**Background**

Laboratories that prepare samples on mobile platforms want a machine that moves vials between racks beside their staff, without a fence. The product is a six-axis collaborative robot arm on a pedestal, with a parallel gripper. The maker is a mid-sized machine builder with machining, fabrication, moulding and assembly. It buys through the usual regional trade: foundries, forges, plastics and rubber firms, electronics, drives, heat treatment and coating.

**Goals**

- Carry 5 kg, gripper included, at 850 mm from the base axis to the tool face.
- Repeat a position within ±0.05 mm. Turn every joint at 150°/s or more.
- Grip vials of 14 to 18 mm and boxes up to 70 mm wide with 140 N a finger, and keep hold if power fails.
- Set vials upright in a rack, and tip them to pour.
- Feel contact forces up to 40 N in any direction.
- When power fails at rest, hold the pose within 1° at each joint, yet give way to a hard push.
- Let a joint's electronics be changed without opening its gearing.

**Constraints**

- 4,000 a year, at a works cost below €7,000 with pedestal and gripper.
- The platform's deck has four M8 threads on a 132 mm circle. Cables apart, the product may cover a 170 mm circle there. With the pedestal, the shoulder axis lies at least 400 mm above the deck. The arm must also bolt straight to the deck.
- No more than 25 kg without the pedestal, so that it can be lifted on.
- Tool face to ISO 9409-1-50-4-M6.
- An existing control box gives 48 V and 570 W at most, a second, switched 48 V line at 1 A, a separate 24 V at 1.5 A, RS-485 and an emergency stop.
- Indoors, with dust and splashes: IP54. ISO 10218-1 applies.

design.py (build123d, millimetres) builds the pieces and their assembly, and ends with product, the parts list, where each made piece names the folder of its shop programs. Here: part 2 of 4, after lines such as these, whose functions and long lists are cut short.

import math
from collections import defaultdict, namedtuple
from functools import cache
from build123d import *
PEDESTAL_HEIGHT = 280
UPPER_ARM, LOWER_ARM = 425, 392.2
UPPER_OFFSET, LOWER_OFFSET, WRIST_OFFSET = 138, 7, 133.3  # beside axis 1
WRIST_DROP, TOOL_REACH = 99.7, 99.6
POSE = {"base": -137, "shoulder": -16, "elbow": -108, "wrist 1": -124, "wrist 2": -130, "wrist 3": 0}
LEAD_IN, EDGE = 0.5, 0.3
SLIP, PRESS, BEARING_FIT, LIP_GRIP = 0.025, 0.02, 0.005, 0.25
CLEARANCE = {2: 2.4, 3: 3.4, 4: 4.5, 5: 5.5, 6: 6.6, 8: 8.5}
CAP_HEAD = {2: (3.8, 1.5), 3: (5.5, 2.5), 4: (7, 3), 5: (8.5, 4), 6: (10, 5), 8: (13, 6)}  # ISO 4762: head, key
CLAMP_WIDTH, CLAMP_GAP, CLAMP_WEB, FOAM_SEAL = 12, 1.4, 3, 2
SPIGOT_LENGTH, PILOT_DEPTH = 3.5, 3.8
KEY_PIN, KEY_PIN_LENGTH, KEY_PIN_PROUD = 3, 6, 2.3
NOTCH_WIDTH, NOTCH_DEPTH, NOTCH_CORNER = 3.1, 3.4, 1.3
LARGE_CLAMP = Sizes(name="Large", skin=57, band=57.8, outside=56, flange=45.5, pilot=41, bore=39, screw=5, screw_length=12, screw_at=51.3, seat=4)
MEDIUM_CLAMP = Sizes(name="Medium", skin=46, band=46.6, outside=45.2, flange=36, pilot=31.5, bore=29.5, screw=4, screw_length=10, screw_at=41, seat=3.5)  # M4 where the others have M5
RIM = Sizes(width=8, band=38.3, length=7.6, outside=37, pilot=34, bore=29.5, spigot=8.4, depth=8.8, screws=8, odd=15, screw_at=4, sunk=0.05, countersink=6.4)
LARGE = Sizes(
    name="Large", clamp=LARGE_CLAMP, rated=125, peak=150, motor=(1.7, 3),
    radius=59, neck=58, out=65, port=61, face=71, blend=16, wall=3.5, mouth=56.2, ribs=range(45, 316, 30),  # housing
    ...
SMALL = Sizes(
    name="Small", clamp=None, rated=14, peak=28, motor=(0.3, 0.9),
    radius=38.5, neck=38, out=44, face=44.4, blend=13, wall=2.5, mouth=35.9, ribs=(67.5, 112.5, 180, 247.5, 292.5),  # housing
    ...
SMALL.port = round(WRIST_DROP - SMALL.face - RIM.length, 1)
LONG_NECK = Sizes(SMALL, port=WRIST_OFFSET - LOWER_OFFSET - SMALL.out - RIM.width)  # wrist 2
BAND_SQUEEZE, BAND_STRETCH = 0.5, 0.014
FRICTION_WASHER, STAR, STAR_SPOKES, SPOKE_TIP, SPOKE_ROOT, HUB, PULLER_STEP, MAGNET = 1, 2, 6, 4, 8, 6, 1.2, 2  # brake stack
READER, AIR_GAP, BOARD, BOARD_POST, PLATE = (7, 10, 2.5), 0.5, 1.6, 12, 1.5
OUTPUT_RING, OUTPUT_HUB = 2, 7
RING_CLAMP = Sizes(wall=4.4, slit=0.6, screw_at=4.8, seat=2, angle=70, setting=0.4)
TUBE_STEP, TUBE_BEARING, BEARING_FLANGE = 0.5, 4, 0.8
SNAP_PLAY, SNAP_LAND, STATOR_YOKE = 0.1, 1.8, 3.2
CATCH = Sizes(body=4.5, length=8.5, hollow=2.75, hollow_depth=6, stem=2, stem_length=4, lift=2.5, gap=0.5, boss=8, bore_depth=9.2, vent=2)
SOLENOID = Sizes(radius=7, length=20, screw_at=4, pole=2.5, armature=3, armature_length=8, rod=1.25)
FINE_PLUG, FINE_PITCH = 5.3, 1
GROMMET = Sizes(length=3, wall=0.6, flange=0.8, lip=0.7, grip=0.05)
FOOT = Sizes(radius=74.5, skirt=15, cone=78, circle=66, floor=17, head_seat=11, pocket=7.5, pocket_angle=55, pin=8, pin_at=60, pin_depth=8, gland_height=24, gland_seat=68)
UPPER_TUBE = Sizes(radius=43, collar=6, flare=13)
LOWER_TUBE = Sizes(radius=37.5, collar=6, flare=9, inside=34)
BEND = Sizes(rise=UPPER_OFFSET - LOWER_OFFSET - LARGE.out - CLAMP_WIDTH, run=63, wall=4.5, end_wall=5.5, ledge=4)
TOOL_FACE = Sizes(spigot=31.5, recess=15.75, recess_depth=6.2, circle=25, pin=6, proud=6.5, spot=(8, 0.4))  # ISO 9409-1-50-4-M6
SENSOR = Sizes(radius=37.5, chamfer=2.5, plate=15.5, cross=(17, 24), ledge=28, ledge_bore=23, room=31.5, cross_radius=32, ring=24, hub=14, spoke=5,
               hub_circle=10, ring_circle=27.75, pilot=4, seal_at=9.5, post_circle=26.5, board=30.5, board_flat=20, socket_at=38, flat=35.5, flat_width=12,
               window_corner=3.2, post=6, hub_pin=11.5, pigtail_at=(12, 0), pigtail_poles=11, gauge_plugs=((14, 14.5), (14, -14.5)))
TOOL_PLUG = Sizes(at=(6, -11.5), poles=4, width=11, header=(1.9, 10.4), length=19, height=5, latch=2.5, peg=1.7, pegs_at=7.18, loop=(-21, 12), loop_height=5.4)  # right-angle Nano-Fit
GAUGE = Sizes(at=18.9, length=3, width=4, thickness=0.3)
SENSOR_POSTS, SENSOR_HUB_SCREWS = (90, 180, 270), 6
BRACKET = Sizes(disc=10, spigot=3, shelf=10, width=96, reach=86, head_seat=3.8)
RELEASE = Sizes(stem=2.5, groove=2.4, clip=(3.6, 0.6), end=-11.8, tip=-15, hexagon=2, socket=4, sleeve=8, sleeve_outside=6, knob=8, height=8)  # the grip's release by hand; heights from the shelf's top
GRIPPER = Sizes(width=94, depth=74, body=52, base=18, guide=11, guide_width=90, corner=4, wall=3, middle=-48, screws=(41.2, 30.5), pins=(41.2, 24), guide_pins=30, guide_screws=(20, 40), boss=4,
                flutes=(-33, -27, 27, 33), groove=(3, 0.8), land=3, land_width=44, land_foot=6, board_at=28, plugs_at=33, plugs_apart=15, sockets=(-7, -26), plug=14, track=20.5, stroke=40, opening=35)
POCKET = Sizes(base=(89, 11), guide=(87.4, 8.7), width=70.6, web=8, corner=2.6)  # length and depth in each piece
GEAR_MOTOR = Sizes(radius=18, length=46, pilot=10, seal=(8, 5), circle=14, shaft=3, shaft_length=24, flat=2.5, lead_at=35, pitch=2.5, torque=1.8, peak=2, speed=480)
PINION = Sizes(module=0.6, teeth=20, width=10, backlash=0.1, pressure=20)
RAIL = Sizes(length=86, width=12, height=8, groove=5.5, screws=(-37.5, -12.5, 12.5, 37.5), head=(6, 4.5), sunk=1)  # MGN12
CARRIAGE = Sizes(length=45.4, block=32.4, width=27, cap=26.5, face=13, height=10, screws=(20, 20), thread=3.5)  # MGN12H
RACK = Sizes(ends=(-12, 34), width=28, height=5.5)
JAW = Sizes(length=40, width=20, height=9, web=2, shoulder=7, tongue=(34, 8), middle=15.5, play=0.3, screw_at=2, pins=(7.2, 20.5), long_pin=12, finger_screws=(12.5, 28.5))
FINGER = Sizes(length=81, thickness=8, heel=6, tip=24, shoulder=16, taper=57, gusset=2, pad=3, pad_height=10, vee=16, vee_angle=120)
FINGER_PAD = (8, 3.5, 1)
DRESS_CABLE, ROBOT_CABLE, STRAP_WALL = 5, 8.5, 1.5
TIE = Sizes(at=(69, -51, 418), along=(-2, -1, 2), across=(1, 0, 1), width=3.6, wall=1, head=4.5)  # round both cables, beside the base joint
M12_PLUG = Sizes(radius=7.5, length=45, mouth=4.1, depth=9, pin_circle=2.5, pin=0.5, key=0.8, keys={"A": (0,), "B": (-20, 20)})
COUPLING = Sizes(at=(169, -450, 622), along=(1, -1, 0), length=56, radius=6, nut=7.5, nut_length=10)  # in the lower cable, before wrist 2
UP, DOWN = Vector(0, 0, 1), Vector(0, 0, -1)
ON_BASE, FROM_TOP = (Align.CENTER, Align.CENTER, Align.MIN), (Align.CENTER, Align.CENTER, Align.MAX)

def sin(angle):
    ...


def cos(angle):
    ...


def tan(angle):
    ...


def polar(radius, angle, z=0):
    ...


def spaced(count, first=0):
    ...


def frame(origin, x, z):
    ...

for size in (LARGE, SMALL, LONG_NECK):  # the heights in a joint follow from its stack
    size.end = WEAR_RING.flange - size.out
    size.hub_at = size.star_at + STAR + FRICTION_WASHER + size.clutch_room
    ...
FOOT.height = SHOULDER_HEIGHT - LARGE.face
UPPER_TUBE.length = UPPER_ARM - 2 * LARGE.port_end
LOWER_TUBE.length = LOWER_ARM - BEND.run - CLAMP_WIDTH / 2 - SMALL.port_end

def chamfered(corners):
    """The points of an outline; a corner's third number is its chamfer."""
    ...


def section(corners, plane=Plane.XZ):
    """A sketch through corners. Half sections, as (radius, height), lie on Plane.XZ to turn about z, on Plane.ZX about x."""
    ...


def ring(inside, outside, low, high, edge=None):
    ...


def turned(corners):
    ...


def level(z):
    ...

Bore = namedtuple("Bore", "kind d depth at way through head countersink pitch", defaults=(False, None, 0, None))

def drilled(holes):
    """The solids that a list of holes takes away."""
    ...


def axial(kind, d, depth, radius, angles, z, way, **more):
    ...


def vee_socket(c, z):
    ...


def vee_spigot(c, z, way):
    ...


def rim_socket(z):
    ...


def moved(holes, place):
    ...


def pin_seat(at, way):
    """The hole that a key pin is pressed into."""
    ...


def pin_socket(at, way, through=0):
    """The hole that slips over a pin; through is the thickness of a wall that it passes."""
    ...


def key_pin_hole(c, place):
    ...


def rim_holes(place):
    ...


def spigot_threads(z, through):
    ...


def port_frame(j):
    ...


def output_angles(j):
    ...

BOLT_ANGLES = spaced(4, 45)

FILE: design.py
def flared_end(tube, c, z, way):
    """Corners of a tube's flared end, from the plain tube to the bore."""
    shoulder = z - way * CLAMP_WIDTH / 2
    return [(tube.radius, shoulder - way * (tube.collar + tube.flare), 2), (c.skin, shoulder - way * tube.collar, 1), (c.skin, shoulder, EDGE),
            *vee_spigot(c, z, way), (c.bore, z + way * SPIGOT_LENGTH, EDGE)]


def tube_notch(c, z, way):
    """The notch in a spigot that takes the key pin."""
    with BuildSketch(Plane((c.bore - 1, 0, z + way * SPIGOT_LENGTH), x_dir=UP, z_dir=(1, 0, 0))) as notch:
        RectangleRounded(2 * NOTCH_DEPTH, NOTCH_WIDTH, NOTCH_CORNER)
    return notch.sketch


def upper_tube_section():
    return flared_end(UPPER_TUBE, LARGE_CLAMP, 0, -1)[::-1] + flared_end(UPPER_TUBE, LARGE_CLAMP, UPPER_TUBE.length, 1)


def make_upper_tube():
    with BuildPart() as tube:
        revolve(section(upper_tube_section()), Axis.Z)
        for z, way in ((0, -1), (UPPER_TUBE.length, 1)):
            extrude(tube_notch(LARGE_CLAMP, z, way), amount=4, mode=Mode.SUBTRACT)
    return tube.part


def lower_tube_section():
    end, spigot, t = LOWER_TUBE.length, RIM.pilot - SLIP, LOWER_TUBE
    shoulder = end + RIM.length - RIM.width  # the rubber band presses on it
    wrist = [(t.radius, shoulder), (RIM.outside, shoulder), (RIM.outside, end), (spigot, end), (spigot, end + RIM.spigot, LEAD_IN), (RIM.bore, end + RIM.spigot, EDGE)]
    relief = [(RIM.bore, end - 8), (t.inside, end - 8), (t.inside, 18), (RIM.bore, 18)]
    return flared_end(t, MEDIUM_CLAMP, 0, -1)[::-1] + wrist + relief


def lower_tube_holes():
    return moved(spigot_threads(LOWER_TUBE.length + RIM.screw_at, True), Rot(Z=180))


def make_lower_tube():
    with BuildPart() as tube:
        revolve(section(lower_tube_section()), Axis.Z)
        extrude(tube_notch(MEDIUM_CLAMP, 0, -1), amount=4, mode=Mode.SUBTRACT)
        add(drilled(lower_tube_holes()), mode=Mode.SUBTRACT)
    return tube.part


# The bend's two ends: clamp, height of the shoulder, sketch plane and axis of the end, and the frame of its face.
BEND_ENDS = [(LARGE_CLAMP, BEND.rise, Plane.XZ, Axis.Z, Pos(Z=BEND.rise + CLAMP_WIDTH / 2)),
             (MEDIUM_CLAMP, BEND.run, Plane.ZX, Axis.X, frame((BEND.run + CLAMP_WIDTH / 2, 0, 0), DOWN, (1, 0, 0)))]


def bend_sections(inset):
    """Circles that swing round the inner corner, from the elbow's face to the lower tube's."""
    wide, narrow, faces = LARGE_CLAMP.skin, MEDIUM_CLAMP.skin, []
    for angle in range(0, 91, 10):
        inner, outer = (Vector(BEND.run - (BEND.run - s * wide) * cos(angle), 0, BEND.rise - (BEND.rise - s * narrow) * sin(angle)) for s in (1, -1))
        across = inner - outer
        faces.append(Face(Wire.make_circle(across.length / 2 - inset, Plane((inner + outer) / 2, x_dir=across, z_dir=(across.Z, 0, -across.X)))))
    return faces


@cache
def bend_core():
    """The hollow of the bend and its two mouths."""
    with BuildPart() as core:
        loft(bend_sections(BEND.wall))
        split(bisect_by=level(BEND.rise - BEND.end_wall), keep=Keep.BOTTOM)
        split(bisect_by=Plane.YZ.offset(BEND.run - BEND.end_wall), keep=Keep.BOTTOM)
        for c, shoulder, plane, axis, _ in BEND_ENDS:
            revolve(section(ring(0, c.bore - BEND.ledge, shoulder - BEND.end_wall - 1, shoulder + 3 * CLAMP_WIDTH), plane), axis)
    return core.part


def bend_holes():
    return [hole for c, *_, place in BEND_ENDS for hole in key_pin_hole(c, place)]


def make_elbow_bend():
    with BuildPart() as bend:
        loft(bend_sections(0))
        for c, shoulder, plane, axis, _ in BEND_ENDS:
            socket = vee_socket(c, shoulder + CLAMP_WIDTH / 2)
            revolve(section([(0, shoulder), *socket, (0, socket[-1][1])], plane), axis)
        add(bend_core(), mode=Mode.SUBTRACT)
        add(drilled(bend_holes()), mode=Mode.SUBTRACT)
    return bend.part


# ======== Sensor flange

SENSOR.end = TOOL_REACH - SMALL.face
SENSOR.board_at = SENSOR.ledge + SENSOR.post
HUB_ANGLES = spaced(SENSOR_HUB_SCREWS, BOLT_ANGLES[0] - 180 / SENSOR_HUB_SCREWS)  # the dowel stands midway between two screws


def sensor_body_section():
    s, low = SENSOR, TOOL_FACE.proud
    return [(s.cross_radius, low, LEAD_IN), (s.radius, low, s.chamfer), (s.radius, s.end - RIM.length), *rim_socket(s.end), (s.room, s.end - RIM.depth), (s.room, s.ledge),
            (s.ledge_bore, s.ledge, EDGE), (s.ledge_bore, s.cross[1], EDGE), (s.cross_radius, s.cross[1])]


def socket_flat():
    with BuildSketch(Plane((SENSOR.flat, 0, SENSOR.socket_at), x_dir=UP, z_dir=(1, 0, 0))) as flat:
        Rectangle(SENSOR.flat_width, 44)
    return flat.sketch


def sensor_body_holes():
    s, ledge = SENSOR, SENSOR.ledge - SENSOR.cross[1]
    return [*axial("drilled", CLEARANCE[4], ledge, s.ring_circle, BOLT_ANGLES, s.ledge, DOWN, through=True), *axial("tapped", 3, ledge, s.post_circle, SENSOR_POSTS, s.ledge, DOWN, through=True),
            Bore("tapped", 8, 5, Vector(s.flat, 0, s.socket_at), Vector(-1, 0, 0), True, pitch=1), *rim_holes(Pos(Z=s.end)), pin_socket((s.ring_circle, 0, s.ledge), DOWN, ledge)]


def make_sensor_body():
    with BuildPart() as body:
        revolve(section(sensor_body_section()), Axis.Z)
        extrude(socket_flat(), amount=5, mode=Mode.SUBTRACT)
        add(drilled(sensor_body_holes()), mode=Mode.SUBTRACT)
    return body.part


def sensor_cross_section():
    return ring(SENSOR.pilot, SENSOR.cross_radius - SLIP, *SENSOR.cross, EDGE)


def sensor_windows():
    with BuildSketch(level(SENSOR.cross[0])) as windows:
        Circle(SENSOR.ring)
        Circle(SENSOR.hub, mode=Mode.SUBTRACT)
        for angle in (0, 90):
            Rectangle(3 * SENSOR.ring, SENSOR.spoke, rotation=angle, mode=Mode.SUBTRACT)
        fillet(windows.vertices(), SENSOR.window_corner)
    return windows.sketch


def sensor_cross_holes():
    low, high = SENSOR.cross
    return [*axial("tapped", 4, high - low, SENSOR.ring_circle, BOLT_ANGLES, high, DOWN, through=True), *axial("drilled", CLEARANCE[4], high - low, SENSOR.hub_circle, HUB_ANGLES, high, DOWN, through=True),
            pin_socket(polar(SENSOR.hub_pin, BOLT_ANGLES[0], high), DOWN, high - low), pin_seat((SENSOR.ring_circle, 0, high), DOWN)]


def make_sensor_cross():
    """The spring body of the force and torque sensor: a hub on four gauged spokes"""
    with BuildPart() as cross:
        revolve(section(sensor_cross_section()), Axis.Z)
        extrude(sensor_windows(), amount=SENSOR.cross[1], mode=Mode.SUBTRACT)
        add(drilled(sensor_cross_holes()), mode=Mode.SUBTRACT)
    return cross.part


def gauge_places():
    """Two shear bridges a spoke: those on top read the side forces and the twist, those on the flanks the thrust and the two tilting moments."""
    low, high = SENSOR.cross
    return [Rot(Z=a) * place for a in spaced(4) for place in (Pos(GAUGE.at, 0, high), Pos(GAUGE.at, SENSOR.spoke / 2, (low + high) / 2) * Rot(X=-90))]


def tool_plate_section():
    f, s, rim = TOOL_FACE, SENSOR, TOOL_FACE.spigot - 0.01
    groove = [(rim, s.seal_at - 1.1), (s.cross_radius - 1.2, s.seal_at - 1.1), (s.cross_radius - 1.2, s.seal_at + 1.1), (rim, s.seal_at + 1.1)]
    return [(0, f.recess_depth), (f.recess, f.recess_depth), (f.recess, 0, LEAD_IN), (rim, 0, 1), *groove, (rim, s.plate, LEAD_IN), (s.hub, s.plate), (s.hub, s.cross[0]),
            (s.pilot - SLIP, s.cross[0]), (s.pilot - SLIP, s.cross[0] + 2, EDGE), (0, s.cross[0] + 2)]


def tool_plate_holes():
    return [*axial("tapped", 6, 9.8, TOOL_FACE.circle, BOLT_ANGLES, 0, UP, head=TOOL_FACE.spot), *axial("reamed", TOOL_FACE.pin + 0.01, TOOL_FACE.recess_depth, TOOL_FACE.circle, [0], 0, UP),
            *axial("tapped", 4, 6.2, SENSOR.hub_circle, HUB_ANGLES, SENSOR.cross[0], DOWN), pin_seat(polar(SENSOR.hub_pin, BOLT_ANGLES[0], SENSOR.cross[0]), DOWN)]


def make_tool_plate():
    with BuildPart() as plate:
        revolve(section(tool_plate_section()), Axis.Z)
        add(drilled(tool_plate_holes()), mode=Mode.SUBTRACT)
    return plate.part


def make_tool_board():
    p = TOOL_PLUG
    with BuildPart() as board:
        with BuildSketch():
            Circle(SENSOR.board)
            split(bisect_by=Plane.YZ.offset(SENSOR.board_flat), keep=Keep.BOTTOM)
            with Locations(*(polar(SENSOR.post_circle, a) for a in SENSOR_POSTS)):
                Circle(1.6, mode=Mode.SUBTRACT)
            with Locations(p.at), GridLocations(0, SMALL.power_pitch, 1, p.poles):
                Circle(SMALL.pin_hole / 2, mode=Mode.SUBTRACT)
            with Locations(Vector(p.at) - (p.pegs_at, 0)), GridLocations(0, (p.poles - 1) * SMALL.power_pitch, 1, 2):
                Circle(p.peg / 2, mode=Mode.SUBTRACT)
        extrude(amount=BOARD)
    return board.part


# ======== Bracket and gripper. The gripper's pieces have their origin on the pinion's axis, in the top of the base.

GRIPPER_SCREWS = [(sx * GRIPPER.screws[0], sy * GRIPPER.screws[1]) for sx, sy in ((1, 1), (-1, 1), (-1, -1), (1, -1))]
GRIPPER_PINS = [(side * GRIPPER.pins[0], side * GRIPPER.pins[1]) for side in (1, -1)]
GRIPPER.socket_face = GRIPPER.width / 2 + GRIPPER.land
JAW.top = -GRIPPER.base - GRIPPER.guide - JAW.play
JAW.closing = GRIPPER.opening - FINGER.pad - FINGER_PAD[2]
JAW.travel = (JAW.closing - GRIPPER.stroke, JAW.closing)  # inward from where a jaw stands: wide open, shut
CARRIAGE.middle = sum(JAW.travel) / 2
FINGER.top = JAW.top - JAW.web
FINGER.end = FINGER.top - FINGER.length
FINGER.vee_depth = FINGER.vee / 2 / tan(FINGER.vee_angle / 2)
RAIL.seat = POCKET.base[1] + RAIL.sunk - GRIPPER.base
GEAR_MOTOR.seal_at = POCKET.base[1] - GRIPPER.base - EDGE  # a little proud of the pocket's floor, so that it clears the motor
RACK.bottom = RAIL.seat - CARRIAGE.face - RACK.height
PINION.radius = PINION.module * PINION.teeth / 2


def on_tool_face(angle, y):
    return Vector(TOOL_FACE.circle * sin(angle), y, TOOL_FACE.circle * cos(angle))


def bracket_holes():
    b = BRACKET
    return [*(Bore("drilled", CLEARANCE[6], b.disc, on_tool_face(a, -b.disc), Vector(0, 1, 0), True, (10.5, b.disc - b.head_seat)) for a in BOLT_ANGLES),
            Bore("reamed", TOOL_FACE.pin - 0.02, 5, on_tool_face(0, 0), Vector(0, -1, 0)),
            *(Bore("drilled", CLEARANCE[4], b.shelf, Vector(x, GRIPPER.middle + y, 0), DOWN, True, (7.5, 4.5)) for x, y in GRIPPER_SCREWS),
            *(pin_socket((x, GRIPPER.middle + y, -b.shelf), UP) for x, y in GRIPPER_PINS),
            Bore("reamed", 2 * RELEASE.stem, b.shelf, Vector(0, GRIPPER.middle, 0), DOWN, True)]


def make_bracket():
    """Its disc mates with the ISO 9409-1-50-4-M6 tool face."""
    b, spigot = BRACKET, TOOL_FACE.recess - SLIP
    with BuildPart() as bracket:
        revolve(section([(0, -b.disc), (TOOL_FACE.spigot, -b.disc), (TOOL_FACE.spigot, 0), (spigot, 0), (spigot, b.spigot, EDGE), (0, b.spigot)], Plane.XY), Axis.Y)
        with Locations((0, -b.disc, 0)):
            Box(b.width, b.reach - b.disc, b.shelf, align=(Align.CENTER, Align.MAX, Align.MAX))
        add(drilled(bracket_holes()), mode=Mode.SUBTRACT)
    return bracket.part


def release_knob_section():
    r, stem, low = RELEASE, RELEASE.stem - SLIP, -BRACKET.shelf - RELEASE.clip[1]
    high = low + r.clip[1] + SNAP_PLAY
    return [(0, r.end), (stem, r.end, EDGE), (stem, low), (r.groove, low), (r.groove, high), (stem, high), (stem, r.sleeve),
            (r.knob, r.sleeve, EDGE), (r.knob, r.sleeve + r.height, 1), (0, r.sleeve + r.height)]


def make_release_knob():
    """Pressed down, its hexagon enters the end of the gear motor's rotor, which it then turns against the brake."""
    r = RELEASE
    with BuildPart() as knob:
        revolve(section(release_knob_section()), Axis.Z)
        with BuildSketch(level(r.sleeve)), PolarLocations(r.knob, 8):
            Circle(1.5)
        extrude(amount=r.height, mode=Mode.SUBTRACT)
        with BuildSketch(level(r.tip)):
            RegularPolygon(r.hexagon / 2 - SLIP, 6, major_radius=False)
        extrude(amount=r.end - r.tip + EDGE)
    return knob.part


def make_release_sleeve():
    """Closed-cell foam: it lifts the knob again, seals its stem and grips it, so that it turns only by hand."""
    return turned(ring(RELEASE.stem - SLIP - PRESS, RELEASE.sleeve_outside, 0, RELEASE.sleeve + BAND_SQUEEZE))


def make_release_clip():
    with BuildPart() as clip:
        revolve(section(ring(RELEASE.groove, RELEASE.clip[0], -BRACKET.shelf - RELEASE.clip[1], -BRACKET.shelf)), Axis.Z, 335)
    return clip.part


def bevelled(width, depth):
    return [(sx * width / 2, sy * depth / 2, GRIPPER.corner) for sx, sy in ((1, -1), (1, 1), (-1, 1), (-1, -1))]


def gripper_profile():
    """The extruded section of the body: its fluted outside with a land for the sockets, and its hollow with screw bosses and guides for the board."""
    g = GRIPPER
    a, b, c, d = bevelled(g.width, g.depth)
    flutes = [(x + dx, -g.depth / 2 + dy) for x in g.flutes for dx, dy in ((-0.8, 0), (0, 0.5), (0.8, 0))]
    x, y, bx, by = g.width / 2 - g.wall, g.depth / 2 - g.wall, g.screws[0] - g.boss, g.pins[1] - g.boss
    end = [(bx, -y), (bx, -by, 2), (x, -by), (x, by), (bx, by, 2), (bx, y)]
    slot = [(g.board_at - 0.2, -y), (g.board_at - 0.2, -y - 1.2), (g.board_at + BOARD + 0.2, -y - 1.2), (g.board_at + BOARD + 0.2, -y)]
    land = [(u, side * g.land_width / 2) for u, side in ((g.width / 2, -1), (g.socket_face, -1), (g.socket_face, 1), (g.width / 2, 1))]
    return chamfered([a, *land, b, *((-u, -v) for u, v in flutes), c, d, *flutes]), chamfered([*slot, *end, *((u, -v) for u, v in slot[::-1]), *((-u, -v, *more) for u, v, *more in end)])


def gripper_pin_seats(z, way):
    return [pin_seat((x, y, z), way) for x, y in GRIPPER_PINS]


def guide_pins():
    return [Vector(side * GRIPPER.guide_pins, 0, -GRIPPER.base) for side in (1, -1)]


def guide_screws(z):
    return [Vector(side * x, 0, z) for side in (1, -1) for x in GRIPPER.guide_screws]


def corner_groove(side):
    """It runs down the bevel of a front corner, and ends level with the land."""
    g = GRIPPER
    bevel = Plane((side * (g.width - g.corner) / 2, (g.corner - g.depth) / 2, g.land_foot + g.body / 2), x_dir=UP, z_dir=(side, -1, 0))
    with BuildSketch(bevel) as groove:
        SlotOverall(g.body, g.groove[0])
    return groove.sketch


def gripper_body_holes():
    g = GRIPPER
    return [*(Bore("tapped", d, deep, Vector(x, y, z), way) for d, deep, z, way in ((4, 10, g.body, DOWN), (3, 10.5, 0, UP)) for x, y in GRIPPER_SCREWS), *gripper_pin_seats(g.body, DOWN), *gripper_pin_seats(0, UP),
            *(Bore("tapped", 8, g.wall + g.land, Vector(g.socket_face, 0, g.body + z), Vector(-1, 0, 0), True, pitch=1) for z in g.sockets)]


def make_gripper_body():
    outside, hollow = gripper_profile()
    with BuildPart() as body:
        extrude(section(outside, Plane.XY), amount=GRIPPER.body, dir=UP)
        extrude(section(hollow, Plane.XY), amount=GRIPPER.body, dir=UP, mode=Mode.SUBTRACT)
        with Locations((GRIPPER.width / 2, 0, 0)):
            Box(GRIPPER.land, GRIPPER.land_width, GRIPPER.land_foot, align=(Align.MIN, Align.CENTER, Align.MIN), mode=Mode.SUBTRACT)
        for side in (-1, 1):
            extrude(corner_groove(side), amount=-GRIPPER.groove[1], mode=Mode.SUBTRACT)
        add(drilled(gripper_body_holes()), mode=Mode.SUBTRACT)
    return body.part


def rack_pockets(length):
    """A lane for each carriage and its rack; the web between the two takes the guide plate's screws and dowels"""
    lane = (POCKET.width - POCKET.web) / 2
    with BuildSketch(level(-GRIPPER.base)) as pockets, GridLocations(0, lane + POCKET.web, 1, 2):
        RectangleRounded(length, lane, POCKET.corner)
    return pockets.sketch


def pinion_room():
    with BuildSketch(level(-GRIPPER.base)) as room:
        Circle(GEAR_MOTOR.pilot)
    return room.sketch


def rail_seats():
    with BuildSketch(level(RAIL.seat)) as seats, GridLocations(0, 2 * GRIPPER.track, 1, 2):
        RectangleRounded(POCKET.base[0] - 0.4, RAIL.width + 2 * SLIP, 1.6)
    return seats.sketch


def gripper_base_holes():
    floor, head = POCKET.base[1] - GRIPPER.base, (6, 4.2)
    return [*(Bore("drilled", CLEARANCE[3], -floor, Vector(x, y, floor), UP, True, head) for x, y in GRIPPER_SCREWS),
            *axial("drilled", CLEARANCE[3], -floor, GEAR_MOTOR.circle, BOLT_ANGLES, floor, UP, through=True, head=head),
            *(Bore("tapped", 3, -RAIL.seat, Vector(x, side * GRIPPER.track, 0), DOWN, True) for side in (-1, 1) for x in RAIL.screws),
            *(Bore("tapped", 3, 9.5, at, UP) for at in guide_screws(-GRIPPER.base)),
            *(pin_seat(at, UP) for at in guide_pins()), *(pin_socket((x, y, 0), DOWN) for x, y in GRIPPER_PINS)]


def make_gripper_base():
    with BuildPart() as base:
        extrude(section(bevelled(GRIPPER.width, GRIPPER.depth), Plane.XY), amount=GRIPPER.base, dir=DOWN)
        extrude(rack_pockets(POCKET.base[0]), amount=POCKET.base[1], mode=Mode.SUBTRACT)
        extrude(rail_seats(), amount=-RAIL.sunk, mode=Mode.SUBTRACT)
        extrude(pinion_room(), amount=POCKET.base[1], mode=Mode.SUBTRACT)
        Hole(GEAR_MOTOR.seal[0])
        Cylinder(GEAR_MOTOR.pilot, -2 * (GEAR_MOTOR.seal_at + GEAR_MOTOR.seal[1]), mode=Mode.SUBTRACT)
        add(drilled(gripper_base_holes()), mode=Mode.SUBTRACT)
    return base.part


def guide_slots():
    """The jaws' tongues run clear of the two slots' flanks, and stop at their ends."""
    with BuildSketch(level(-GRIPPER.base)) as slots, Locations(*(side * on_track(JAW.middle - CARRIAGE.middle, 0) for side in (1, -1))):
        SlotOverall(JAW.tongue[0] + GRIPPER.stroke, JAW.tongue[1] + 2 * JAW.play)
    return slots.sketch


def guide_plate_holes():
    return [*(Bore("drilled", CLEARANCE[3], GRIPPER.guide, at, UP, True, (6, 3.2)) for at in guide_screws(-GRIPPER.base - GRIPPER.guide)),
            *(pin_socket(at, DOWN) for at in guide_pins())]


def make_guide_plate():
    with BuildPart() as plate:
        extrude(section([(x, y, 2) for x, y, _ in bevelled(GRIPPER.guide_width, GRIPPER.depth)], level(-GRIPPER.base)), amount=GRIPPER.guide, dir=DOWN)
        for room in (rack_pockets(POCKET.guide[0]), pinion_room()):
            extrude(room, amount=-POCKET.guide[1], mode=Mode.SUBTRACT)
        extrude(guide_slots(), amount=-GRIPPER.guide, mode=Mode.SUBTRACT)
        add(drilled(guide_plate_holes()), mode=Mode.SUBTRACT)
    return plate.part


def pinion_section():
    low, tip = -GEAR_MOTOR.shaft_length, PINION.radius + PINION.module
    return [(0, low), (tip, low, EDGE), (tip, low + PINION.width, EDGE), (0, low + PINION.width)]


def flatted_shaft(play=0):
    """The section of the gear motor's shaft, at its end."""
    with BuildSketch(level(-GEAR_MOTOR.shaft_length)) as shaft:
        Circle(GEAR_MOTOR.shaft + play)
        split(bisect_by=Plane.YZ.offset(GEAR_MOTOR.flat + play), keep=Keep.BOTTOM)
    return shaft.sketch


def tooth_gap():
    """The gap between two involute teeth, centred on x."""
    p = PINION
    base, root, tip = p.radius * cos(p.pressure), p.radius - 1.25 * p.module, p.radius + 1.1 * p.module

    def flank(r):
        roll = math.acos(min(base / r, 1))
        half = (math.pi * p.module / 2 + p.backlash) / (2 * p.radius) + math.tan(roll) - roll - tan(p.pressure) + math.radians(p.pressure)
        return r * math.cos(half), r * math.sin(half)

    with BuildSketch() as gap:
        with BuildLine():
            Polyline((root, 0), flank(root), flank(base))
            Spline(*(flank(base + (tip - base) * k / 4) for k in range(5)))
            Line(flank(tip), (tip + 1, 0))
            mirror(about=Plane.XZ)
        make_face()
    return gap.sketch


def make_pinion():
    gap = tooth_gap()
    with BuildPart() as pinion:
        revolve(section(pinion_section()), Axis.Z)
        with BuildSketch():
            with PolarLocations(0, PINION.teeth, 90):
                add(gap)
        extrude(amount=-GEAR_MOTOR.shaft_length, mode=Mode.SUBTRACT)
        extrude(flatted_shaft(SLIP), amount=PINION.width, mode=Mode.SUBTRACT)
    return pinion.part


def on_track(x, z):
    return Vector(x, GRIPPER.track, z)


def carriage_screws(z):
    return [on_track(CARRIAGE.middle, z) + place.position for place in GridLocations(*CARRIAGE.screws, 2, 2).local_locations]


def rack_holes():
    return [*(Bore("drilled", 3.2, RACK.height, at, UP, True) for at in carriage_screws(RACK.bottom)),
            *(Bore(kind, d, RACK.height, on_track(x, RACK.bottom), UP, True) for kind, d, places in (("tapped", 3, [JAW.screw_at]), ("tapped", 4, JAW.finger_screws), ("drilled", KEY_PIN + 0.1, JAW.pins)) for x in places)]


def make_rack():
    p = PINION
    pitch, tip, root = math.pi * p.module, p.radius - p.module, p.radius + 1.25 * p.module
    wide, narrow = ((pitch / 2 + p.backlash) / 2 + (p.radius - y) * tan(p.pressure) for y in (tip, root))
    with BuildPart() as rack:
        with BuildSketch(level(RACK.bottom)):
            with Locations((RACK.ends[0], tip)):
                Rectangle(RACK.ends[1] - RACK.ends[0], RACK.width, align=Align.MIN)
            with Locations(*(((k + 0.5) * pitch, 0) for k in range(math.floor(RACK.ends[0] / pitch), math.ceil(RACK.ends[1] / pitch)))):
                Polygon((-wide, tip), (wide, tip), (narrow, root), (-narrow, root), align=None, mode=Mode.SUBTRACT)
        extrude(amount=RACK.height)
        add(drilled(rack_holes()), mode=Mode.SUBTRACT)
    return rack.part


def jaw_tongue():
    with BuildSketch(level(JAW.top)) as tongue:
        with Locations((JAW.middle, GRIPPER.track)):
            SlotOverall(*JAW.tongue)
    return tongue.sketch


def jaw_holes():
    low, seat = JAW.top - JAW.height, RACK.bottom - FINGER.top
    return [Bore("drilled", CLEARANCE[3], RACK.bottom - low, on_track(JAW.screw_at, low), UP, True, (6, 6.2)),
            *(Bore("drilled", CLEARANCE[4], seat, on_track(x, RACK.bottom), DOWN, True) for x in JAW.finger_screws),
            pin_seat(on_track(JAW.pins[1], RACK.bottom), DOWN)._replace(depth=seat, through=True), pin_seat(on_track(JAW.pins[0], RACK.bottom), DOWN)]


def make_jaw():
    with BuildPart() as jaw:
        with Locations((GRIPPER.opening, GRIPPER.track, JAW.top)):
            Box(JAW.length, JAW.width, JAW.height, align=(Align.MAX, Align.CENTER, Align.MAX))
        extrude(jaw_tongue(), amount=RACK.bottom - JAW.top)
        with Locations(on_track(JAW.shoulder, FINGER.top)):  # the seat of the finger's foot
            Box(JAW.length, JAW.width, JAW.height, align=(Align.MIN, Align.CENTER, Align.MAX), mode=Mode.SUBTRACT)
        add(drilled(jaw_holes()), mode=Mode.SUBTRACT)
    return jaw.part


def finger_profile(stock=0):
    """A finger as (x, z): its foot lies under the jaw, and its pad stands proud of the blade."""
    f, inside, back, toe, sole = FINGER, GRIPPER.opening, GRIPPER.opening + FINGER.thickness, JAW.shoulder + 2 * SLIP - stock, JAW.top - JAW.height
    return [(toe, f.top + stock), (toe, sole), (inside, sole, f.gusset), (inside, f.end + f.pad_height), (inside - f.pad, f.end + f.pad_height), (inside - f.pad, f.end), (back, f.end), (back, f.top + stock)]


def finger_outline():
    """A finger as (y, z): at the top it clears the other jaw, and its tip lies on the gripper's middle."""
    f, half, wide = FINGER, FINGER.tip / 2, GRIPPER.track + JAW.width / 2
    return [(-f.heel, f.top), (-f.heel, f.top - f.shoulder), (-half, f.top - f.taper), (-half, f.end, 1), (half, f.end, 1), (half, f.top - f.taper), (wide, f.top - f.shoulder), (wide, f.top)]


def finger_holes():
    """Two screws stand one behind the other in the foot, so the grip pulls on the inner one with 510 N."""
    return [*(Bore("drilled", CLEARANCE[4], JAW.height - JAW.web, on_track(x, JAW.top - JAW.height), UP, True, (7.5, 4.2)) for x in JAW.finger_screws), pin_socket(on_track(JAW.pins[1], FINGER.top), DOWN)]


def finger_vee():
    """It centres vials of 12 to 20 mm, and runs out as its cutter does. Wider and flat work lies on the rubber pads beside it."""
    f, pad, end = FINGER, GRIPPER.opening - FINGER.pad, level(FINGER.end + FINGER.pad_height)
    flank = [(pad + f.vee_depth, 0), (pad, f.vee / 2)]
    with BuildPart() as vee:
        extrude(section([(pad, -f.vee / 2), *flank], end), amount=f.pad_height, dir=DOWN)
        revolve(section([(pad, 0), *flank], end), Axis(end.origin, end.x_dir), 180)
    return vee.part


def make_finger():
    f = FINGER
    with BuildPart() as finger:
        extrude(section(finger_profile()), amount=GRIPPER.depth / 2, both=True)
        extrude(section(finger_outline(), Plane.YZ), amount=GRIPPER.width / 2, dir=(1, 0, 0), mode=Mode.INTERSECT)
        with Locations((GRIPPER.opening, GRIPPER.track - JAW.width / 2, f.top)):
            Box(JAW.length, JAW.width, f.shoulder, align=Align.MAX, mode=Mode.SUBTRACT)
        add(finger_vee(), mode=Mode.SUBTRACT)
        add(drilled(finger_holes()), mode=Mode.SUBTRACT)
    return finger.part


def make_gripper_board():
    with BuildPart() as board:
        with BuildSketch():
            Rectangle(GRIPPER.depth - 2 * GRIPPER.wall + 2, GRIPPER.body - 0.4)
        extrude(amount=BOARD)
    return board.part


# ======== Bought parts, to their catalogue sizes

def make_screw(d, length, head="cap"):
    """ISO 4762 cap, ISO 7380 button or ISO 14581 countersunk screw."""
    across, key = CAP_HEAD[d] if head == "cap" else (5.7, 2)
    crown = {"cap": [(d / 2, 0), (across / 2, 0), (across / 2, d, d / 10)],
             "button": [(d / 2, 0), (across / 2, 0), (across / 2, 0.25), (2.6, 0.66), (2, 1.25), (1.2, 1.65)],
             "countersunk": [(d / 2, -1.65), (2.75, -0.4), (2.75, 0)]}[head]
    top = crown[-1][1]
    with BuildPart() as screw:
        revolve(section([(0, -length), (d / 2, -length, min(0.12 * d, 0.6)), *crown, (0, top)]), Axis.Z)
        with BuildSketch(level(top)):
            RegularPolygon(key / 2, 6, major_radius=False)
        extrude(amount=-0.55 * (d if head == "cap" else 2), mode=Mode.SUBTRACT)
    return screw.part


def make_pin(d, length):
    return turned(ring(0, d / 2, 0, length, d / 10))


def make_standoff(length, tail=6):
    with BuildPart() as post:
        with BuildSketch():
            RegularPolygon(2.5, 6, major_radius=False)
        extrude(amount=length)
        Cylinder(1.5, tail, align=FROM_TOP)
        with Locations((0, 0, length)):
            Cylinder(1.5, min(length - 1.5, 7), align=FROM_TOP, mode=Mode.SUBTRACT)
    return post.part


def make_stator(j):
    """A laminated core with a coil on each tooth."""
    (low, high), inside, outside = j.core, j.stator_bore + 1.5, j.stator - STATOR_YOKE
    spread = tan(180 / j.slots)
    with BuildPart() as stator:
        revolve(section(ring(j.stator_bore, j.stator, low, high, EDGE)), Axis.Z)
        with BuildSketch(level(low - j.end_turn)):
            with PolarLocations(0, j.slots, j.lead_angle):
                Polygon(*((r, side * (r * spread - 0.5)) for r, side in ((inside, -1), (outside, -1), (outside, 1), (inside, 1))), align=None)
        extrude(amount=high - low + 2 * j.end_turn)
        with BuildSketch(level(low)):
            with PolarLocations((j.stator_bore + outside) / 2 - 1, j.slots, j.lead_angle + 180 / j.slots):
                Rectangle(outside - j.stator_bore, 0.8)
        extrude(amount=high - low, mode=Mode.SUBTRACT)
    return stator.part


def make_rotor(j):
    """A steel yoke with surface magnets."""
    (low, high), outside = j.core, j.stator_bore - AIR_GAP
    with BuildPart() as rotor:
        revolve(section(ring(j.rotor_bore, outside, low, high, EDGE)), Axis.Z)
        with BuildSketch(level(low)):
            with PolarLocations(outside, j.poles):
                Rectangle(4.5, 1.5)
        extrude(amount=high - low, mode=Mode.SUBTRACT)
    return rotor.part


def make_wave_generator(j):
    """An elliptical cam on a hub, in its thin ball bearing."""
    (low, high), outside = j.cam, j.teeth - 1
    with BuildPart() as cam:
        revolve(section([(j.cam_bore, low, EDGE), (outside, low, EDGE), (outside, high, EDGE), (j.cam_bore + 3, high), (j.cam_bore + 3, j.cam_hub), (j.cam_bore, j.cam_hub, EDGE)]), Axis.Z)
        with BuildSketch(level(low), level(high - 1.5)):
            Ellipse(0.93 * outside, 0.9 * outside)
            Ellipse(0.78 * outside, 0.75 * outside, mode=Mode.SUBTRACT)
        extrude(amount=1.5, mode=Mode.SUBTRACT)
    return cam.part


def gear_screw_holes(j):
    return axial("drilled", CLEARANCE[j.screw], j.seat - j.outer_face, j.gear_circle, spaced(j.gear_screws, j.gear_first), j.seat, DOWN, through=True)


def make_flexspline(j):
    inside, flange, (low, high) = j.teeth - 0.9, j.gear_circle - j.screw, j.cam
    with BuildPart() as spline:
        revolve(section([(inside, low), (j.teeth - 0.1, low), (j.teeth - 0.1, high), (inside + 0.5, high + 1), (inside + 0.5, j.seat - 1), (flange, j.seat - 1), (flange, j.seat - j.flex_flange),
                         (j.gear - SLIP, j.seat - j.flex_flange), (j.gear - SLIP, j.seat, LEAD_IN), (flange, j.seat), (flange, j.seat - 0.5), (inside, j.seat - 0.5)]), Axis.Z)
        add(drilled(gear_screw_holes(j)), mode=Mode.SUBTRACT)
    return spline.part


def raceway(j):
    """Radius and height of the roller track, and the corners of its square section."""
    r, z, half = j.ring + 0.25, (j.outer_face + j.seal + j.seat - j.flex_flange) / 2, j.roller / math.sqrt(2) + 0.02
    return r, z, [(r - half, z), (r, z - half), (r + half, z), (r, z + half)]


def toothed_ring_holes(j):
    return axial("tapped", j.screw, j.out_screw - j.out_grip + 1.5, j.out_circle, output_angles(j), j.ring_face, UP, through=True)


def make_toothed_ring(j):
    with BuildPart() as toothed:
        revolve(section(ring(j.teeth, j.ring, j.ring_face, j.seat - j.flex_flange - 0.5, EDGE)), Axis.Z)
        revolve(section(raceway(j)[2]), Axis.Z, mode=Mode.SUBTRACT)
        add(drilled(toothed_ring_holes(j)), mode=Mode.SUBTRACT)
    return toothed.part


def make_outer_ring(j):
    low, high, seal, bore = j.outer_face, j.seat - j.flex_flange, j.ring + j.seal, j.ring + 0.1
    with BuildPart() as outer:
        revolve(section([(seal, low, EDGE), (j.gear - SLIP, low, EDGE), (j.gear - SLIP, high), (bore, high), (bore, low + j.seal), (seal, low + j.seal)]), Axis.Z)
        revolve(section(raceway(j)[2]), Axis.Z, mode=Mode.SUBTRACT)
        add(drilled(gear_screw_holes(j)), mode=Mode.SUBTRACT)
    return outer.part


def make_roller_set(j):
    """Crossed rollers in their cage."""
    r, z, _ = raceway(j)
    with BuildPart() as rollers:
        revolve(section(ring(r - 0.3, r + 0.3, z - 0.4, z + 0.4)), Axis.Z)
        with Locations(*(Rot(Z=a) * Pos(r, 0, z) * Rot(Y=45 * (-1) ** k) for k, a in enumerate(spaced(j.rollers)))):
            Cylinder(j.roller / 2 - 0.01, j.roller - 0.2)
    return rollers.part


def make_lip_seal(shaft, bore, low, width):
    high, outside = low + width, bore + PRESS
    return turned([(shaft + 1, low), (outside, low), (outside, high), (outside - 0.8, high), (outside - 0.8, low + 0.8), (shaft + 1.5, low + 0.8), (shaft + 0.8, high - 0.5), (shaft - LIP_GRIP, high - 0.5), (shaft - LIP_GRIP, high - 1.2)])


def make_snap_ring(j):
    outside = j.bearing_outside + j.snap_groove
    with BuildPart() as snap:
        revolve(section(ring(outside - 1.6 * j.snap_ring, outside, j.back - j.snap_ring, j.back)), Axis.Z, 335)
    return snap.part


def ball_row(width, radius):
    middle = width / 2
    return [(radius, 0), (radius, middle - 0.6), (radius + 0.5, middle), (radius, middle + 0.6), (radius, width)]


def make_inner_race(j):
    return turned([(j.journal, 0, EDGE), *ball_row(j.bearing_width, j.race), (j.journal, j.bearing_width, EDGE)])


def make_outer_race(j):
    return turned([(j.bearing_outside, 0, EDGE), *ball_row(j.bearing_width, j.race + 0.03), (j.bearing_outside, j.bearing_width, EDGE)])


def make_tube_inner_race(j):
    bore = j.tube_rings[0]
    return turned([(bore, 0, 0.2), *ball_row(TUBE_BEARING, bore + 1), (bore, TUBE_BEARING, 0.2)])


def make_tube_outer_race(j):
    bore, outside = j.tube_rings
    return turned([*ball_row(TUBE_BEARING, bore + 1.03), (outside, TUBE_BEARING, EDGE), (outside, BEARING_FLANGE), (outside + 0.75, BEARING_FLANGE), (outside + 0.75, 0)])


def make_disc_spring(j):
    """It works on the crest of its curve, so its force hardly changes with wear."""
    outside, low, high = j.friction - 0.5, -0.2, j.clutch_room + 0.2
    return turned([(j.clutch_bore, high - j.clutch_strip), (outside, low), (outside, low + j.clutch_strip), (j.clutch_bore, high)])


def make_wave_spring(inside, outside, room, strip=0.4):
    step = (inside + outside) / 3.4
    with BuildPart() as spring:
        with BuildSketch(Plane.XZ):
            with BuildLine():
                crests = [Vector(k * step, room + 0.2 - strip if k % 2 else -0.2) for k in range(-2, 3)]
                for a, b in zip(crests, crests[1:]):
                    for z in (0, strip):
                        Bezier(a + (0, z), a + (0.36 * step, z), b + (-0.36 * step, z), b + (0, z))
                for end in (crests[0], crests[-1]):
                    Line(end, end + (0, strip))
            make_face()
        extrude(amount=2 * outside, both=True)
        revolve(section(ring(inside, outside, -1, room + 1)), Axis.Z, mode=Mode.INTERSECT)
    return spring.part

def make_motor_track(j):
    return turned(ring(*j.magnet, j.magnet_at, j.magnet_at + MAGNET, EDGE))


def output_track_holes(j):
    c, across = RING_CLAMP, Vector(0, -1, 0)
    at = Vector(j.tube - TUBE_STEP + c.wall / 2, 0, j.track_at + c.screw_at)
    return [Bore("tapped", 2, j.tube + 2, at, across, True), Bore("drilled", CLEARANCE[2], c.seat + j.tube, at - across * (c.seat + j.tube), across, True, (4, j.tube))]


def make_output_track(j):
    """Its slit hub is clamped on the cable tube while a feeler gauge sets its gap to the reader, and comes off when the board under it is changed."""
    c, bore, rim, low = RING_CLAMP, j.tube - TUBE_STEP, j.magnet[1] - 0.5, j.track_at
    with BuildPart() as track:
        revolve(section([(bore, low, EDGE), (rim, low, EDGE), (rim, low + OUTPUT_RING, EDGE), (bore + c.wall, low + OUTPUT_RING), (bore + c.wall, low + OUTPUT_HUB, EDGE), (bore, low + OUTPUT_HUB)]), Axis.Z)
        with Locations((rim / 2, 0, low + OUTPUT_RING)):
            Box(rim, c.slit, OUTPUT_HUB, align=ON_BASE, mode=Mode.SUBTRACT)
            Box(rim, 2 * rim, c.slit, align=ON_BASE, mode=Mode.SUBTRACT)
        add(drilled(output_track_holes(j)), mode=Mode.SUBTRACT)
    return track.part


def make_block(length, width, height):
    with BuildPart() as block:
        Box(length, width, height, align=ON_BASE)
    return block.part


def make_plug(poles, pitch, height):
    """A board socket with its keyed, latching plug in it."""
    width = poles * pitch + (1 if pitch > 3 else 2)
    with BuildPart() as plug:
        Box(5, width, 0.6 * height, align=ON_BASE)
        Box(4, width - 1, height, align=ON_BASE)
        with Locations((2.6, 0, 0.4 * height)):
            Box(1.4, 2, 0.5 * height, align=ON_BASE)
    return plug.part


def make_tool_plug():
    """A right-angle board socket with its keyed, latching plug in it; the leads leave along the board, toward -x."""
    p, (back, front), lying = TOOL_PLUG, TOOL_PLUG.header, (Align.MAX, Align.CENTER, Align.MIN)
    with BuildPart() as plug:
        with Locations((-back, 0, 0)):
            Box(front - back, p.width, p.height, align=lying)
        with Locations((-front, 0, 0.5)):
            Box(p.length - front, p.width - 1, p.height - 1, align=lying)
        with Locations((-p.pegs_at, 0, p.height - 1)):
            Box(p.length - p.pegs_at - 1, 3, p.latch + 1, align=lying)
        with Locations((EDGE, 0, 0)), GridLocations(0, SMALL.power_pitch, 1, p.poles):
            Box(back + EDGE, 2 * EDGE, p.height / 2, align=lying)
    return plug.part


def make_fine_plug(poles):
    """A low board socket with its keyed plug in it."""
    with BuildPart() as plug:
        Box(2.9, poles * FINE_PITCH + 2, FINE_PLUG - 1, align=ON_BASE)
        Box(2, poles * FINE_PITCH + 1, FINE_PLUG, align=ON_BASE)
    return plug.part


def solenoid_holes():
    return axial("tapped", 2, 4.5, SOLENOID.screw_at, (90, 270), 0, DOWN, through=True)


def make_solenoid():
    s, low = SOLENOID, -SOLENOID.length
    pole, back = low + s.pole, low + s.pole + s.armature_length + CATCH.lift
    with BuildPart() as coil:
        revolve(section([(s.rod + 0.05, low), (s.radius, low, LEAD_IN), (s.radius, 0), (0, 0), (0, back), (s.armature + 0.05, back), (s.armature + 0.05, pole), (s.rod + 0.05, pole)]), Axis.Z)
        add(drilled(solenoid_holes()), mode=Mode.SUBTRACT)
    return coil.part


def make_plunger():
    s, tip = SOLENOID, LARGE.guide_top + CATCH.stem_length - LARGE.plate_at
    pole = s.pole - s.length
    return turned([(0, tip), (s.rod, tip, EDGE), (s.rod, pole), (s.armature, pole), (s.armature, pole + s.armature_length), (0, pole + s.armature_length)])


def grommet_outline(j):
    g, seat = GROMMET, j.tube_bore + PRESS
    return [(seat, -g.length, EDGE), (seat, 0), (seat + g.lip, 0), (seat + g.lip, g.flange)]


def make_bushing(j):
    g, bore = GROMMET, j.tube_bore - GROMMET.wall
    return turned([(bore, -g.length), *grommet_outline(j), (bore, g.flange, g.wall)])


def make_lead_grommet():
    """It grips the three leads in the output end of a wrist's cable tube, so that they twist in the tube and not at their crimps."""
    g = GROMMET
    with BuildPart() as grommet:
        revolve(section([(r, -z, *edge) for r, z, *edge in ((0, -g.length), *grommet_outline(SMALL), (0, g.flange))]), Axis.Z)
        for wire, *_, offset in cores(SMALL):
            with Locations(offset):
                Hole(wire / 2 - g.grip)
    return grommet.part


def make_foam_seal(c):
    return turned(ring(CLEARANCE[c.screw] / 2, c.screw - 0.3, 0, FOAM_SEAL))


def make_tool_seal():
    with BuildPart() as seal:
        Torus(SENSOR.cross_radius - 0.5, 0.75)
    return seal.part


def make_socket(reach, poles):
    """An M8 panel socket to IEC 61076-2-104; it stands out by reach with its knurled cap or plug on."""
    with BuildPart() as socket:
        revolve(section([(0, -7), (4, -7, EDGE), (4, 0), (5, 0), (5, 1.5), (4.2, 1.5), (4.2, 2.5), (5.5, 2.5, EDGE), (5.5, reach, 1), (0, reach)]), Axis.Z)
        with BuildSketch(level(3.5)), PolarLocations(5.5, 24, 7.5):
            Rectangle(0.5, 0.5, rotation=45)
        extrude(amount=reach - 5, mode=Mode.SUBTRACT)
        with BuildSketch(level(-7)), PolarLocations(2, poles):
            Circle(0.5)
        extrude(amount=2, mode=Mode.SUBTRACT)
    return socket.part


def make_gland():
    with BuildPart() as gland:
        revolve(section([(5.5, -8), (8, -8), (8, 0), (7.6, 0), (7.6, 5.5), (9.5, 5.5), (9.5, 25, 2.5), (ROBOT_CABLE / 2, 25), (ROBOT_CABLE / 2, 12), (5.5, 12)]), Axis.Z)
        for z, height in ((0, 3.5), (7, 12)):
            with BuildSketch(level(z)):
                RegularPolygon(9.6, 6, major_radius=False)
                Circle(7, mode=Mode.SUBTRACT)
            extrude(amount=height)
    return gland.part


def make_cable_plug(radius, length):
    return turned([(0, 0), (0.6 * radius, 0), (0.85 * radius, 0.3 * length), (0.85 * radius, 0.7 * length), (radius, 0.7 * length), (radius, length, 1), (0, length)])


def make_m12_plug(coding):
    """To IEC 61076-2-101. Coding A has four pins and one key; B has a fifth pin, and its key is parted in two."""
    p = M12_PLUG
    with BuildPart() as plug:
        add(make_cable_plug(p.radius, p.length))
        with BuildSketch(level(p.length)):
            Circle(p.mouth)
            with Locations(*(polar(p.pin_circle, a) for a in BOLT_ANGLES), *[Vector()] * (coding == "B")):
                Circle(p.pin, mode=Mode.SUBTRACT)
            with Locations(*(polar(p.mouth, a) for a in p.keys[coding])):
                Circle(p.key, mode=Mode.SUBTRACT)
        extrude(amount=-p.depth, mode=Mode.SUBTRACT)
    return plug.part


def make_coupling():
    c = COUPLING
    half = [(c.nut, c.nut_length / 2, LEAD_IN), (c.radius, c.nut_length / 2), (c.radius, c.length / 3), (DRESS_CABLE / 2 + 1, c.length / 2), (0, c.length / 2)]
    return turned([(r, -z, *edge) for r, z, *edge in half[::-1]] + half)


def make_strap(radius, width):
    """A band round a tube, and over the two cables that lie on its +x side."""
    with BuildPart() as strap:
        with BuildSketch():
            for grow, mode in ((STRAP_WALL, Mode.ADD), (-0.02, Mode.SUBTRACT)):
                Circle(radius + grow, mode=mode)
                crest = [(radius + DRESS_CABLE + 0.5 + grow, side * (DRESS_CABLE + grow / 2)) for side in (-1, 1)]
                Polygon(polar(radius + grow, -30), *crest, polar(radius + grow, 30), align=None, mode=mode)
        extrude(amount=width / 2, both=True)
    return strap.part


def make_cable_tie():
    """Drawn tight round the two cables, with its tail cut off."""
    t, across = TIE, DRESS_CABLE + 0.2
    with BuildPart() as tie:
        with BuildSketch():
            SlotCenterToCenter(across, across + 2 * t.wall)
            with Locations((across + t.head / 2, 0)):
                RectangleRounded(t.head, t.head, LEAD_IN)
            SlotCenterToCenter(across, across, mode=Mode.SUBTRACT)
        extrude(amount=t.width / 2, both=True)
    return tie.part


def make_wrist_strap():
    """It grips the flat ring, and stands clear of the housing that turns above."""
    seat, clear = RIM.band - 0.02, SMALL.radius + 0.4
    return turned([(clear, -11.5), (clear + STRAP_WALL, -11.5), (clear + STRAP_WALL, 1.5), (clear, 1.5), (clear, 0), (seat, -0.5), (seat, -7), (clear, -8)])


def gear_motor_holes():
    return axial("tapped", 3, 7, GEAR_MOTOR.circle, BOLT_ANGLES, 0, UP, through=True)


def make_gear_motor():
    m, bore = GEAR_MOTOR, GEAR_MOTOR.shaft + 0.03
    with BuildPart() as case:
        revolve(section([(bore, -2), (m.pilot - 0.05, -2, EDGE), (m.pilot - 0.05, 0), (m.radius, 0), (m.radius, 20), (m.radius - 2, 20), (m.radius - 2, 38), (m.radius - 5, 38), (m.radius - 5, m.length, 1),
                         (0, m.length), (0, 12.1), (bore + 2, 12.1), (bore + 2, 7.9), (bore, 7.9)]), Axis.Z)
        add(drilled(gear_motor_holes()), mode=Mode.SUBTRACT)
        with BuildSketch(level(m.length)):  # in the rotor's rear end, for the release knob
            RegularPolygon(RELEASE.hexagon / 2 + SLIP, 6, major_radius=False)
        extrude(amount=-RELEASE.socket, mode=Mode.SUBTRACT)
    return case.part


def make_gear_motor_shaft():
    m, shoulder = GEAR_MOTOR, PINION.width - GEAR_MOTOR.shaft_length
    with BuildPart() as shaft:
        revolve(section([(0, shoulder), (m.shaft, shoulder), (m.shaft, 8), (m.shaft + 2, 8), (m.shaft + 2, 12), (0, 12)]), Axis.Z)
        extrude(flatted_shaft(), amount=PINION.width)
    return shaft.part


def rail_section(play=0):
    half, groove = RAIL.width / 2 + play, RAIL.seat - RAIL.groove
    side = [(half, RAIL.seat), (half, groove + 0.8), (half - 0.8, groove), (half, groove - 0.8), (half, RAIL.seat - RAIL.height - play)]
    return section([(GRIPPER.track + y, z) for y, z in side] + [(GRIPPER.track - y, z) for y, z in side[::-1]], Plane.YZ)


def rail_holes():
    return [Bore("drilled", 3.5, RAIL.height, on_track(x, RAIL.seat - RAIL.height), UP, True, RAIL.head) for x in RAIL.screws]


def make_rail():
    with BuildPart() as rail:
        extrude(rail_section(), amount=RAIL.length / 2, both=True)
        add(drilled(rail_holes()), mode=Mode.SUBTRACT)
    return rail.part


def carriage_holes():
    return [Bore("tapped", 3, CARRIAGE.thread, at, UP, True) for at in carriage_screws(RAIL.seat - CARRIAGE.face)]


def make_carriage():
    with BuildPart() as carriage:
        with Locations(on_track(CARRIAGE.middle, RAIL.seat - CARRIAGE.face)):
            Box(CARRIAGE.block, CARRIAGE.width, CARRIAGE.height, align=ON_BASE)
            with Locations((0, 0, EDGE)):
                Box(CARRIAGE.length, CARRIAGE.cap, CARRIAGE.height - EDGE, align=ON_BASE)
        extrude(rail_section(0.03), amount=RAIL.length, both=True, mode=Mode.SUBTRACT)
        add(drilled(carriage_holes()), mode=Mode.SUBTRACT)
    return carriage.part


# ======== The chain of frames. A coupling's z points from its socket to its spigot, its x to the key pin.

FOOT_AT = Pos(Z=PEDESTAL_HEIGHT)
FOOT_TOP = FOOT_AT * Pos(Z=FOOT.height)
BASE_OUT = FOOT_TOP * Pos(Z=LARGE.face)
BASE = BASE_OUT * Rot(Z=POSE["base"])
SHOULDER_OUT = BASE * port_frame(LARGE) * Pos(Z=LARGE.face)
SHOULDER = SHOULDER_OUT * Rot(Z=180 + POSE["shoulder"])
UPPER_AT = SHOULDER * port_frame(LARGE)
ELBOW = SHOULDER * Pos(X=UPPER_ARM) * Rot(Z=180)
ELBOW_OUT = ELBOW * Rot(Z=180 + POSE["elbow"])
BEND_AT = ELBOW_OUT * Pos(Z=LOWER_OFFSET - UPPER_OFFSET)
BEND_TOP, LOWER_AT = (BEND_AT * end[-1] for end in BEND_ENDS)
WRIST_1 = BEND_AT * frame((LOWER_ARM, 0, 0), (-1, 0, 0), DOWN)
WRIST_1_OUT = WRIST_1 * Rot(Z=POSE["wrist 1"])
WRIST_2 = WRIST_1_OUT * Pos(Z=-SMALL.face) * port_frame(LONG_NECK).inverse()
WRIST_2_OUT = WRIST_2 * Rot(Z=POSE["wrist 2"])
WRIST_3 = WRIST_2_OUT * Pos(Z=-SMALL.face) * port_frame(SMALL).inverse()
WRIST_3_OUT = WRIST_3 * Rot(Z=POSE["wrist 3"])
TOOL = WRIST_3_OUT * Pos(Z=-TOOL_REACH)
BRACKET_AT = TOOL * frame((0, 0, 0), (0, 1, 0), (1, 0, 0))
GRIPPER_AT = BRACKET_AT * Pos(0, GRIPPER.middle, -BRACKET.shelf - GRIPPER.body)

# A module: its sizes, its housing's name, frame and link, and the frame and link of its output.
Module = namedtuple("Module", "name sizes housing place link output output_link")
MODULES = [Module("base", LARGE, "Large housing", BASE, "link 1", BASE_OUT, "foot"),
           Module("shoulder", LARGE, "Large housing", SHOULDER, "link 2", SHOULDER_OUT, "link 1"),
           Module("elbow", LARGE, "Large housing", ELBOW, "link 2", ELBOW_OUT, "link 3"),
           Module("wrist 1", SMALL, "Small housing", WRIST_1, "link 3", WRIST_1_OUT, "link 4"),
           Module("wrist 2", LONG_NECK, "Long housing", WRIST_2, "link 4", WRIST_2_OUT, "link 5"),
           Module("wrist 3", SMALL, "Small housing", WRIST_3, "link 5", WRIST_3_OUT, "link 6")]
LINKS = ["foot", *(f"link {k}" for k in range(1, 7))]
UPPER_STRAP = UPPER_AT * Rot(Z=-92) * Pos(Z=100)
LOWER_STRAP = LOWER_AT * Rot(Z=180) * Pos(Z=LOWER_TUBE.length - 26)
GLAND_AT = FOOT_AT * Pos(0, FOOT.gland_seat, FOOT.gland_height) * Rot(X=-90)
GRIPPER_BOARD = frame((GRIPPER.board_at, 0, GRIPPER.body / 2), (0, 1, 0), (1, 0, 0))
GRIPPER_PLUGS = {"Gear motor plug": Pos(GRIPPER.board_at - 2.5, 0, GRIPPER.plugs_at) * Rot(Z=180),  # they lie on the board, mouths up
                 **{name: Pos(GRIPPER.board_at + BOARD + 2.5, side * GRIPPER.plugs_apart, GRIPPER.plugs_at) for name, side in (("Signal plug", 1), ("Bus plug", -1))}}
DECK_PLUGS = [Pos(x, 190, z) * Rot(X=-90) for x, z in ((-10, 14), (20, 7.5), (40, 7.5))]  # they lie behind the pedestal
COUPLING_AT, TIE_AT = frame(COUPLING.at, UP, COUPLING.along), frame(TIE.at, TIE.across, TIE.along)

PLACES, BODIES = defaultdict(list), defaultdict(list, foot=[])
JOINS, JOINTS, DRIVES, COUPLES, FOLLOWERS, STOPS, SPRINGS, CABLES = [], [], [], [], [], [], [], []


def point(place, *at):
    return Plane(place).from_local_coords(Vector(*at))


def way(place, *along):
    return point(place, *along) - place.position


def fit(name, body, place):
    """Enters one copy of a piece and gives its name."""
    PLACES[name].append(place)
    BODIES[body].append(f"{name}-{len(PLACES[name])}")
    return BODIES[body][-1]


def join(kind, host, *others):
    JOINS.extend([other, host, kind] for other in others)


def put(direction, travel, *names):
    return {"put": list(names), "from": direction, "travel": travel}


def group(name, first, *steps):
    return {"group": name, "steps": [{"put": [first]}, *steps]}


def wrapped(name):
    return {"put": [name], "in_place": "opened"}  # an endless rubber ring, stretched over one half beforehand and rolled onto its seat


def copies(name, piece):
    return [place * piece for place in PLACES[name]]
